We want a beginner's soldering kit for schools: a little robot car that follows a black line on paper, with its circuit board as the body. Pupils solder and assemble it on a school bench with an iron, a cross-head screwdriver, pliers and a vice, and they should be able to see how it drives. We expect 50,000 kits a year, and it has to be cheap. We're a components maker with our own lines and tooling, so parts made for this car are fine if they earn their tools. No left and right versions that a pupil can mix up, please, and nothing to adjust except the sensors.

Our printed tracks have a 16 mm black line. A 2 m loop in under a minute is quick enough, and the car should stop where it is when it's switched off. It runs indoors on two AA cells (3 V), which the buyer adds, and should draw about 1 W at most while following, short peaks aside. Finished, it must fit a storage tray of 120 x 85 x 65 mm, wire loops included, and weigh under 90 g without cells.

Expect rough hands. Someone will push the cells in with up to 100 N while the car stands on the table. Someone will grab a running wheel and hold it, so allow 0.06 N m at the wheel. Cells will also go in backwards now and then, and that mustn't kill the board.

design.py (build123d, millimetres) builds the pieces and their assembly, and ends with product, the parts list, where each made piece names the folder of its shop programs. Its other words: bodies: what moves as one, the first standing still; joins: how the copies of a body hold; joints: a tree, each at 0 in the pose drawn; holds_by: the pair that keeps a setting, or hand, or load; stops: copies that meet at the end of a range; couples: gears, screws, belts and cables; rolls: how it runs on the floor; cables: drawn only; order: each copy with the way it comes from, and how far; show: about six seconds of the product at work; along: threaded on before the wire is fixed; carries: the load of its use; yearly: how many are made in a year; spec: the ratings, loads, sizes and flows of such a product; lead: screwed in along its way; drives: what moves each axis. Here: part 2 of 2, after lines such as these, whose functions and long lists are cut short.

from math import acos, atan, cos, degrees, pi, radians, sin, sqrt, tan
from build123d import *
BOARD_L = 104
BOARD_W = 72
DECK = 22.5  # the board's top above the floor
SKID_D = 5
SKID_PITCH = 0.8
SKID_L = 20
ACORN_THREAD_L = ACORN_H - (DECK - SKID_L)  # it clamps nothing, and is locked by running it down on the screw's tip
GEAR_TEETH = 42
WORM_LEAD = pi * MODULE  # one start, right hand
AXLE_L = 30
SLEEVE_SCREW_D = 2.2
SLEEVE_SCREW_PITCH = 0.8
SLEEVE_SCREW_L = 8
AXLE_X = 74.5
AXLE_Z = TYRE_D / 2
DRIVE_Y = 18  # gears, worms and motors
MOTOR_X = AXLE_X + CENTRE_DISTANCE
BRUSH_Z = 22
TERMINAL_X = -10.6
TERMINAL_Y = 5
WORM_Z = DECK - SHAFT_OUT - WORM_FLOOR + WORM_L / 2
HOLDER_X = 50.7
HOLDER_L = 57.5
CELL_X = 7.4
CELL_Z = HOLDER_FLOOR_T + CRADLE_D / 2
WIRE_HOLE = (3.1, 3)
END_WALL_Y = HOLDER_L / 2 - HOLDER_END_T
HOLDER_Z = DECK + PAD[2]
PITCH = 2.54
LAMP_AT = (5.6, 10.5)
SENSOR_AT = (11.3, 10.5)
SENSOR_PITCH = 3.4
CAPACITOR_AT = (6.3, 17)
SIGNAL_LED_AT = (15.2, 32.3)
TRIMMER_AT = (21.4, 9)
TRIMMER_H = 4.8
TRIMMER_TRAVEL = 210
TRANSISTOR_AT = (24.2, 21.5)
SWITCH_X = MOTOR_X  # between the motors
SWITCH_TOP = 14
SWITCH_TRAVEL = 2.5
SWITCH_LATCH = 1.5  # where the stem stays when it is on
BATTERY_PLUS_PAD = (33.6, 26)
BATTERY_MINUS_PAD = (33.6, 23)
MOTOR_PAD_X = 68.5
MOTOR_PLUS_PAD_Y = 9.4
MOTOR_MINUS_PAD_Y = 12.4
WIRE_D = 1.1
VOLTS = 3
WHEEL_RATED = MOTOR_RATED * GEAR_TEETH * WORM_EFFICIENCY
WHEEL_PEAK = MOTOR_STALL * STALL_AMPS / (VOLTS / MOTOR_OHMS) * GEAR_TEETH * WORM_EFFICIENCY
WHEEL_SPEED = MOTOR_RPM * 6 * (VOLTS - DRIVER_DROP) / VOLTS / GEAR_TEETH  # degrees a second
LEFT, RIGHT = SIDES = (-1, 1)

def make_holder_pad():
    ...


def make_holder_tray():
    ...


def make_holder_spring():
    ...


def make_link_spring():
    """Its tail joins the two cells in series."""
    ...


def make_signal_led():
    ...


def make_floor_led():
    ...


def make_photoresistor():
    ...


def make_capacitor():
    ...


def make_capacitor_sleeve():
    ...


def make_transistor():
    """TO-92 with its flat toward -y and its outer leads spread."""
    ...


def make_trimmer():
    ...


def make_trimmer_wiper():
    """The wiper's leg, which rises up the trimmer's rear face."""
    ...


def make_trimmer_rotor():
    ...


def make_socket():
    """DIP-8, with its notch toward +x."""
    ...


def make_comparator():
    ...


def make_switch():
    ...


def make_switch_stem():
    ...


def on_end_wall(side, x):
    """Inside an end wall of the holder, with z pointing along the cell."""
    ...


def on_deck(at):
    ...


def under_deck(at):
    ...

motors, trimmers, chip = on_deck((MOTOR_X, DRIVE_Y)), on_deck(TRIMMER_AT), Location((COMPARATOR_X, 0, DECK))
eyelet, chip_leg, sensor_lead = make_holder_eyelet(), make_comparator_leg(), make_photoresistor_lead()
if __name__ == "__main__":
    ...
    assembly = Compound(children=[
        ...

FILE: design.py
        Location((HOLDER_X, 0, DECK)) * make_holder_pad(),  # Holder pad-1
        Location((HOLDER_X, 0, HOLDER_Z)) * make_holder_tray(),  # Holder tray-1
        *[on_end_wall(side, x) * eyelet for side, x in ((RIGHT, -CELL_X), (RIGHT, CELL_X), (LEFT, CELL_X))],  # Holder eyelet
        on_end_wall(RIGHT, CELL_X) * make_holder_spring(),  # Holder spring-1
        on_end_wall(LEFT, -CELL_X) * make_link_spring(),  # Link spring-1
        *[place * make_signal_led() for place in on_deck(SIGNAL_LED_AT)],  # Signal LED
        *[place * make_floor_led() for place in under_deck(LAMP_AT)],  # Floor LED
        *[place * make_photoresistor() for place in under_deck(SENSOR_AT)],  # Photoresistor
        *[place * Pos(0, way * SENSOR_PITCH / 2) * sensor_lead for place in on_deck(SENSOR_AT) for way in (-1, 1)],  # Photoresistor lead
        *[place * make_capacitor() for place in on_deck(CAPACITOR_AT)],  # Capacitor
        *[place * make_capacitor_sleeve() for place in on_deck(CAPACITOR_AT)],  # Capacitor sleeve
        *[place * Rot(0, 0, turn) * make_transistor() for place, turn in zip(on_deck(TRANSISTOR_AT), (180, 0))],  # Transistor
        *[place * make_trimmer() for place in trimmers],  # Trimmer
        *[place * make_trimmer_wiper() for place in trimmers],  # Trimmer wiper
        *[place * make_trimmer_rotor() for place in trimmers],  # Trimmer rotor
        chip * make_socket(),  # Socket-1
        chip * make_comparator(),  # Comparator-1
        *[chip * Rot(0, 0, turn) * pin * chip_leg for turn in (0, 180) for pin in GridLocations(PITCH, 0, 4, 1).locations],  # Comparator leg
        Location((SWITCH_X, 0, DECK)) * make_switch(),  # Switch-1
        Location((SWITCH_X, 0, DECK)) * make_switch_stem(),  # Switch stem-1
    ])


# ---------------------------------------------------------------- product


def copies(name, count, group=1):
    """The names of that group of copies: copies("Coil", 3, 2) are Coil-4 to Coil-6."""
    return [f"{name}-{count * (group - 1) + k + 1}" for k in range(count)]


def bought(name, material, finish, grams, **more):
    return {"bought": name, "material": material, "finish": finish, "grams": grams, **more}


def thread(male, d, pitch, start, end):
    return [{"male": male, "d": d, "pitch": pitch, "from": [0, 0, start], "to": [0, 0, end]}]


def wire(finish, *points):
    """A lead that runs smoothly through the points."""
    ways = [(Vector(points[min(k + 1, len(points) - 1)]) - Vector(points[max(k - 1, 0)])).normalized() for k in range(len(points))]
    return {"d": WIRE_D, "finish": finish, "through": [["chassis", list(at), list(way)] for at, way in zip(points, ways)]}


def into_pad(x, y):
    return (x, y, DECK + 0.8), (x, y, DECK)


def terminal(side, way):
    return MOTOR_X + TERMINAL_X + 0.3, side * DRIVE_Y + way * TERMINAL_Y, DECK + BRUSH_Z


def out_of_holder(way):
    """From the rim of a contact, down the right end wall and out through its wire hole."""
    x, z = HOLDER_X + way * WIRE_HOLE[0], HOLDER_Z + WIRE_HOLE[1]
    rim = (HOLDER_X + way * (CELL_X - 2), END_WALL_Y - 1, HOLDER_Z + CELL_Z - 2.2)
    return rim, (x + way * 0.8, END_WALL_Y - 1, z + 1.1), (x, END_WALL_Y + 0.8, z), (x - 1.5, HOLDER_L / 2 + 2, z - 0.5)


def rotor(n):
    return [f"Motor shaft-{n}", f"Rotor core-{n}", *copies("Rotor coil", 3, n), f"Commutator-{n}"]


def stator(n):
    return [f"Motor can-{n}", f"Motor cap-{n}", f"Motor bush-{n}", *copies("Motor magnet", 2, n), f"Magnet spring-{n}", *copies("Motor brush", 2, n)]


def axle_set(name, side, n):
    """Built aside, each press against a stop; then held by its sleeves' flats, set straight up into the board and screwed."""
    inward, outward = [0, -side, 0], [0, side, 0]
    return [
        *[{"group": f"sleeve {k}", "steps": [{"put": [f"Axle sleeve-{k}"]}, {"put": [f"Spacer-{k}"], "from": UP, "travel": 5}]} for k in (2 * n - 1, 2 * n)],
        {"group": f"{name} tyred wheel", "steps": [{"put": [f"Wheel-{n}"]}, {"put": [f"Tyre-{n}"], "from": outward, "travel": 6}]},
        {"group": f"{name} axle set", "steps": [
            {"put": [f"Axle-{n}"]},
            {"put": [f"Gear-{n}"], "from": inward, "travel": AXLE_L},  # up to the collar, with the pinion on the kit's drilled block and the vice on the axle's outer end
            {"put": [f"Spacer-{4 + n}"], "from": outward, "travel": AXLE_L},
            {"put": [f"@sleeve {2 * n - 1}"], "from": outward, "travel": AXLE_L},
            {"put": [f"@{name} tyred wheel"], "from": outward, "travel": AXLE_L},  # until the axle bottoms, with the wheel's face on the anvil
            {"put": [f"@sleeve {2 * n}"], "from": inward, "travel": AXLE_L},
        ]},
        {"put": [f"@{name} axle set"], "from": DOWN, "travel": 25},  # both pegs enter their holes
        {"put": copies("Sleeve screw", 2, n), "from": UP, "travel": 30},
    ]


MOTOR = "small brushed DC motor 130, 3 V, 3600 rpm, 0.5 A stalled, knurled shaft"
HOLDER = "battery holder 2 x AA, 57.5 x 31 x 12.6, leads, 3 V"
PHOTORESISTOR = "photoresistor GL5516, 5 mm, 5 to 10 k at 10 lux"
CAPACITOR = "electrolytic capacitor 100 uF 16 V, 5 x 11"
TRIMMER = "trimmer potentiometer RM-065, 10 k"
COMPARATOR = "dual comparator LM393, DIP-8"
SWITCH = "self-locking push switch 8.5 x 8.5, two poles, six pins, 0.5 A"
UP, DOWN = [0, 0, 1], [0, 0, -1]
DRIVES = (("left", LEFT, 1), ("right", RIGHT, 2))
SOLDERED = [*[f"{name}-{n}" for name in ("Signal LED", "Floor LED", "Capacitor", "Transistor", "Trimmer", "Trimmer wiper") for n in (1, 2)], *copies("Photoresistor lead", 4), "Socket-1", "Switch-1"]

product = {
    "name": "D2-5 line-tracking car",
    "yearly": 50000,
    "pieces": {
        "Chassis board": {"folder": "chassis_board", "material": "FR4", "finish": "#0f7ad6 plastic"},
        "Wheel": {"folder": "wheel", "material": "PP", "finish": "white plastic"},
        "Tyre": bought("O-ring 20 x 1.8, silicone 50 Shore A", "silicone", "black rubber", 0.2),
        "Axle": {"folder": "axle", "material": "steel C45", "finish": "nickel"},
        "Gear": {"folder": "gear", "material": "acetal (POM)", "finish": "white plastic"},
        "Worm": {"folder": "worm", "material": "PA6", "finish": "white plastic"},
        "Axle sleeve": {"folder": "axle_sleeve", "material": "acetal (POM)", "finish": "white plastic"},
        "Spacer": {"folder": "spacer", "material": "PP", "finish": "#f5c518 plastic"},
        "Foot": {"folder": "foot", "material": "acetal (POM)", "finish": "white plastic"},
        "Holder pad": {"folder": "holder_pad", "material": "foam", "finish": "black foam"},
        "Skid screw": bought("machine screw M5 x 20, thin flat head, cross recess", "steel", "nickel", 3.1, threads=thread(True, SKID_D, SKID_PITCH, 0, -SKID_L)),
        "Skid nut": {"bought": "ISO4032 M5", "finish": "nickel"},
        "Acorn nut": bought("acorn nut M5, 10 high, thread 7.5 deep", "steel", "nickel", 2.2, threads=thread(False, SKID_D, SKID_PITCH, 0, ACORN_THREAD_L)),
        "Sleeve screw": bought("thread-forming screw 2.2 x 8, small pan head, cross recess", "steel", "nickel", 0.25, threads=thread(True, SLEEVE_SCREW_D, -SLEEVE_SCREW_PITCH, 0, -SLEEVE_SCREW_L)),
        "Motor screw": {"bought": "TAPPING 1.7x4", "finish": "blackened steel"},
        "Motor can": bought(MOTOR, "steel", "zinc steel", 5.8),
        "Motor cap": bought(MOTOR, "PA6", "#f23c1e plastic", 1),
        "Motor bush": bought(MOTOR, "sintered bronze", "bronze", 0.2),
        "Motor magnet": bought(MOTOR, "ferrite", "dark grey plastic", 2),
        "Magnet spring": bought(MOTOR, "spring steel", "steel", 0.1),
        "Motor brush": bought(MOTOR, "phosphor bronze", "tin", 0.05),
        "Motor shaft": bought(MOTOR, "steel", "steel", 1),
        "Rotor core": bought(MOTOR, "electrical steel", "steel", 3.2),
        "Rotor coil": bought(MOTOR, "enamelled copper", "copper", 0.45),
        "Commutator": bought(MOTOR, "copper on nylon", "copper", 0.2),
        "Holder tray": bought(HOLDER, "ABS", "black plastic", 4.1),
        "Holder eyelet": bought(HOLDER, "brass", "brass", 0.15),
        "Holder spring": bought(HOLDER, "spring steel", "nickel", 0.14),
        "Link spring": bought(HOLDER, "spring steel", "nickel", 0.16),
        "Signal LED": bought("LED 5 mm, red, diffused, 30 mA", "epoxy", "#f5281e plastic", 0.22),
        "Floor LED": bought("LED 5 mm, clear, red light, 30 mA, long leads", "epoxy", "clear", 0.25),
        "Photoresistor": bought(PHOTORESISTOR, "ceramic", "#d98c66 plastic", 0.1),
        "Photoresistor lead": bought(PHOTORESISTOR, "tinned copper", "tin", 0.04, flexible=True),  # goes in straight and is bent for good after soldering
        "Capacitor": bought(CAPACITOR, "aluminium", "aluminium", 0.35),
        "Capacitor sleeve": bought(CAPACITOR, "PET", "black plastic", 0.04),
        "Transistor": bought("PNP transistor S8550D, TO-92, 0.5 A, gain 160 to 300", "epoxy", "black plastic", 0.2),
        "Trimmer": bought(TRIMMER, "PBT", "#1565d8 plastic", 0.2),
        "Trimmer wiper": bought(TRIMMER, "tinned brass", "tin", 0.03),
        "Trimmer rotor": bought(TRIMMER, "PA6", "white plastic", 0.05),
        "Socket": bought("IC socket DIP-8", "PBT", "black plastic", 0.45),
        "Comparator": bought(COMPARATOR, "epoxy", "black plastic", 0.35),
        "Comparator leg": bought(COMPARATOR, "tinned copper", "tin", 0.01),
        "Switch": bought(SWITCH, "PA66", "white plastic", 0.9),
        "Switch stem": bought(SWITCH, "POM", "white plastic", 0.1),
    },
    "bodies": {
        "chassis": ["Chassis board-1"],
        # The spacer on each axle is a loose ring that may turn with the gear or stand
        **{f"{name} wheel": [f"Wheel-{n}", f"Tyre-{n}", f"Axle-{n}", f"Gear-{n}", f"Spacer-{4 + n}"] for name, side, n in DRIVES},
        **{f"{name} rotor": [*rotor(n), f"Worm-{n}"] for name, side, n in DRIVES},
        **{f"{name} trimmer": [f"Trimmer rotor-{n}"] for name, side, n in DRIVES},
        "switch stem": ["Switch stem-1"],
    },
    "joins": [
        *[[f"{hub}-{n}", f"{shaft}-{n}", "press"] for n in (1, 2) for hub, shaft in (("Wheel", "Axle"), ("Gear", "Axle"), ("Worm", "Motor shaft"))],
        *[[f"Spacer-{k}", f"Axle sleeve-{k}", "press"] for k in (1, 2, 3, 4)],
        *[[f"Tyre-{n}", f"Wheel-{n}", "press"] for n in (1, 2)],  # stretched over the rim into its groove
        *[["Holder pad-1", face, "glue"] for face in ("Chassis board-1", "Holder tray-1")],  # the tape's own adhesive
        *[[copy, "Chassis board-1", "solder"] for copy in SOLDERED],
        *[[leg, "Socket-1", "press"] for leg in copies("Comparator leg", 8)],  # plugged into sprung contacts, and pulls out again
    ],
    "joints": [
        *[{"name": f"{name} wheel", "type": "hinge", "on": "chassis", "moves": f"{name} wheel", "at": [AXLE_X, side * DRIVE_Y, AXLE_Z], "axis": [0, -1, 0]} for name, side, n in DRIVES],
        *[{"name": f"{name} rotor", "type": "hinge", "on": "chassis", "moves": f"{name} rotor", "at": [MOTOR_X, side * DRIVE_Y, DECK], "axis": DOWN} for name, side, n in DRIVES],
        *[{"name": f"{name} trimmer", "type": "hinge", "on": "chassis", "moves": f"{name} trimmer", "at": [TRIMMER_AT[0], side * TRIMMER_AT[1], DECK + TRIMMER_H], "axis": UP,
           "range": [-TRIMMER_TRAVEL / 2, TRIMMER_TRAVEL / 2], "holds_by": [f"Trimmer-{n}", f"Trimmer rotor-{n}"]} for name, side, n in DRIVES],
        # Pinched, with the thumb under the board, as the tail dips at 1.4 N. Its own spring and latch hold the stem out or at SWITCH_LATCH only
        {"name": "switch", "type": "slide", "on": "chassis", "moves": "switch stem", "at": [SWITCH_X, 0, DECK + SWITCH_TOP], "axis": DOWN,
         "range": [0, SWITCH_TRAVEL], "holds_by": ["Switch-1", "Switch stem-1"]},
    ],
    "stops": [{"joint": "switch", "at": at, "between": ["Switch stem-1", "Switch-1"]} for at in (0, SWITCH_TRAVEL)],
    "couples": [{"follows": f"{name} rotor", "drive": f"{name} wheel", "ratio": GEAR_TEETH, "between": [f"Worm-{n}", f"Gear-{n}"]} for name, side, n in DRIVES],
    # The speed running free and the peak stalled, on fresh cells. Forward only, on or off
    "drives": [
        {"joint": f"{name} wheel", "by": [f"Motor can-{n}", f"Motor shaft-{n}"], "rated": WHEEL_RATED, "peak": WHEEL_PEAK, "speed": WHEEL_SPEED}
        for name, side, n in DRIVES
    ],
    "rolls": {"along": [-1, 0, 0], "wheels": [[f"{name} wheel", f"Tyre-{n}"] for name, side, n in DRIVES]},
    "carries": [{"on": ["Holder tray-1"], "newtons": 0.5}],  # the two cells, which the buyer fits
    # Supply: one rail, 3 V from two AA cells in series; 0.2 A with one motor running, 0.35 A with both, 0.47 A with one starting or stalled.
    # Holder: red lead to J1.1, black lead to J1.2; the link spring joins the two cells at the left end.
    # Protection: resettable fuse F1 (holds 0.75 A) right after J1.1; D7 trips it if the cells are reversed.
    # Stop: the latching switch SW1, both poles in parallel, cuts the plus rail and with it both drives.
    # Decoupling: C3 (100 uF) on the rail, C4 (100 nF) under the comparator, C5 and C6 (100 nF) across the motors; C1 and C2 steady the floor LEDs.
    # Right motor, 0.11 A and 0.4 A stalled: Q1 (0.5 A), with 17 mA of base current from comparator pin 1; red wire on M1.1 (plus), teal on M1.2.
    # Left motor, the same: Q2, from comparator pin 7; red wire on M2.1 (plus), teal on M2.2.
    # D5 and D6 take the motors' current as they are switched off. The side that sees the darker floor stops.
    # Both worms are right-handed, so plus, the red wire, goes to the right-hand terminal of both motors.
    #.
    # All six wires hang loose between fixed ends; the left motor's red one is lifted aside to change the rear cell.
    "cables": [
        wire("red pvc", *out_of_holder(-1), (42, 32, 26), (34, 29.5, 25), (24, 30.5, 26), (19, 35, 26.5), (13, 36.5, 28), (9.5, 30, 30.5), (10.5, 23, 32.5),
             (16, 16.5, 34.5), (24, 13.5, 34.5), (30, 16.5, 33), (33, 22, 30.5), (33.5, 25.5, 26.5), *into_pad(*BATTERY_PLUS_PAD)),
        wire("black pvc", *out_of_holder(1), (48.5, 32.5, 28), (42, 32.5, 30.5), (35.5, 32, 31.5), (29.5, 30.5, 30), (27, 27, 29), (28.5, 23.5, 28.5), (32, 22.5, 26.5), *into_pad(*BATTERY_MINUS_PAD)),
        wire("red pvc", terminal(RIGHT, 1), (76, 20.5, 46.5), (77.5, 15, 48), (81.5, 8, 48), (85, 3.5, 44.5), (85, 0, 39.5), (82, -4, 34.5), (79, -7.5, 31.5),
             (75, -7.5, 29.5), (72.5, -4, 28.5), (70.5, 1.5, 28), (69, 7.5, 26.5), *into_pad(MOTOR_PAD_X, MOTOR_PLUS_PAD_Y)),
        wire("#14c8b4 pvc", terminal(RIGHT, -1), (78, 9.5, 44), (82.5, 2.5, 45), (85.5, -6, 49), (85.5, -15, 52.5), (83, -21, 53), (78.5, -22, 51), (73, -18, 46.5),
             (69.5, -10, 41.5), (68.5, -1, 37.5), (69, 9, 33), (68.5, 12.2, 27), *into_pad(MOTOR_PAD_X, MOTOR_MINUS_PAD_Y)),
        wire("red pvc", terminal(LEFT, 1), (76, -17, 42.5), (76.5, -24, 40.5), (74, -28.5, 38.5), (70, -29.5, 37.5), (66.5, -26, 37.5), (64.5, -18, 38.5), (62.5, -4, 39.5),
             (62, 4, 39.5), (64.5, 7.5, 37.5), (67, 6.5, 34), (68, 2, 31.5), (68.5, -3, 29.5), (68.5, -8, 26.5), *into_pad(MOTOR_PAD_X, -MOTOR_PLUS_PAD_Y)),
        wire("#14c8b4 pvc", terminal(LEFT, -1), (78, -27, 44.5), (81.5, -31.5, 44.5), (86.5, -35.5, 45.5), (91, -37.5, 47.5), (95, -35.5, 49.5), (96.5, -30, 51.5), (95, -25.5, 52.5),
             (89.5, -23.5, 53.5), (82, -24, 52.5), (76, -25, 49.5), (72, -26, 43.5), (69.5, -26.5, 35.5), (69.5, -23.5, 29.5), (68.5, -16, 27.5), *into_pad(MOTOR_PAD_X, -MOTOR_MINUS_PAD_Y)),
    ],
    "order": [
        {"put": ["Chassis board-1"]},  # with its eight resistors, which the kit's buyer solders in
        {"put": ["Socket-1"], "from": UP, "travel": 10},
        {"put": copies("Signal LED", 2), "from": UP, "travel": 15},
        {"put": copies("Transistor", 2), "from": UP, "travel": 15},
        *[{"put": [f"Trimmer-{n}", f"Trimmer wiper-{n}", f"Trimmer rotor-{n}"], "from": UP, "travel": 15} for n in (1, 2)],
        *[{"put": [f"Capacitor-{n}", f"Capacitor sleeve-{n}"], "from": UP, "travel": 15} for n in (1, 2)],
        {"put": ["Switch-1", "Switch stem-1"], "from": UP, "travel": 15},
        {"put": ["Skid screw-1"], "from": UP, "travel": 35},
        {"put": ["Skid nut-1"], "from": DOWN, "travel": 25},
        {"put": ["Acorn nut-1"], "from": DOWN, "travel": 10},
        *[{"put": [f"Photoresistor-{n}", *copies("Photoresistor lead", 2, n)], "from": DOWN, "travel": 25} for n in (1, 2)],
        {"put": copies("Floor LED", 2), "from": DOWN, "travel": 20},  # the four motor wires go into their pads now, before any plastic is near
        {"put": copies("Foot", 2), "from": DOWN, "travel": 25},
        {"put": copies("Sleeve screw", 2, 3), "from": UP, "travel": 30},
        *[{"put": [*stator(n), *rotor(n)], "from": UP, "travel": 30} for n in (1, 2)],
        {"put": copies("Motor screw", 4), "from": DOWN, "travel": 25},
        *[step for drive in DRIVES for step in axle_set(*drive)],
        # Each worm is pressed until it bottoms, with the shaft's upper end on an anvil; worm and rotor turn as the thread runs into the gear
        *[{"put": [f"Worm-{n}"], "from": DOWN, "travel": 10, "lead": WORM_LEAD, "at": [MOTOR_X, side * DRIVE_Y, WORM_Z]} for name, side, n in DRIVES],
        {"put": ["Holder pad-1"], "from": UP, "travel": 30},
        {"put": ["Holder tray-1", *copies("Holder eyelet", 3), "Holder spring-1", "Link spring-1"], "from": UP, "travel": 30},  # the wires follow
        {"put": ["Comparator-1", *copies("Comparator leg", 8)], "from": UP, "travel": 20},
    ],
    "show": [
        {"move": {"left trimmer": 60, "right trimmer": -60}, "seconds": 0.9},
        {"move": {"switch": SWITCH_TRAVEL}, "seconds": 0.3},
        {"move": {"switch": SWITCH_LATCH}, "light": True, "seconds": 0.2},
        {"move": {"roll": 380}, "seconds": 4.2, "steady": True},
        {"move": {"switch": SWITCH_TRAVEL}, "seconds": 0.2},
        {"move": {"switch": 0}, "light": False, "seconds": 0.3},
    ],
    "spec": {
        "size": [BOARD_L, BOARD_W, None],
        "grams": 79,  # without cells, and without the motor covers, which are still to be worked out
        "volts": VOLTS,
        "watts": 1,
        "loads": [
            {"on": "Holder tray-1", "newtons": 100, "way": DOWN},  # a hand that presses the cells in
            *[{"joint": f"{name} wheel", "newton_metres": 0.06} for name, side, n in DRIVES],  # a running wheel caught and held fast
        ],
    },
}
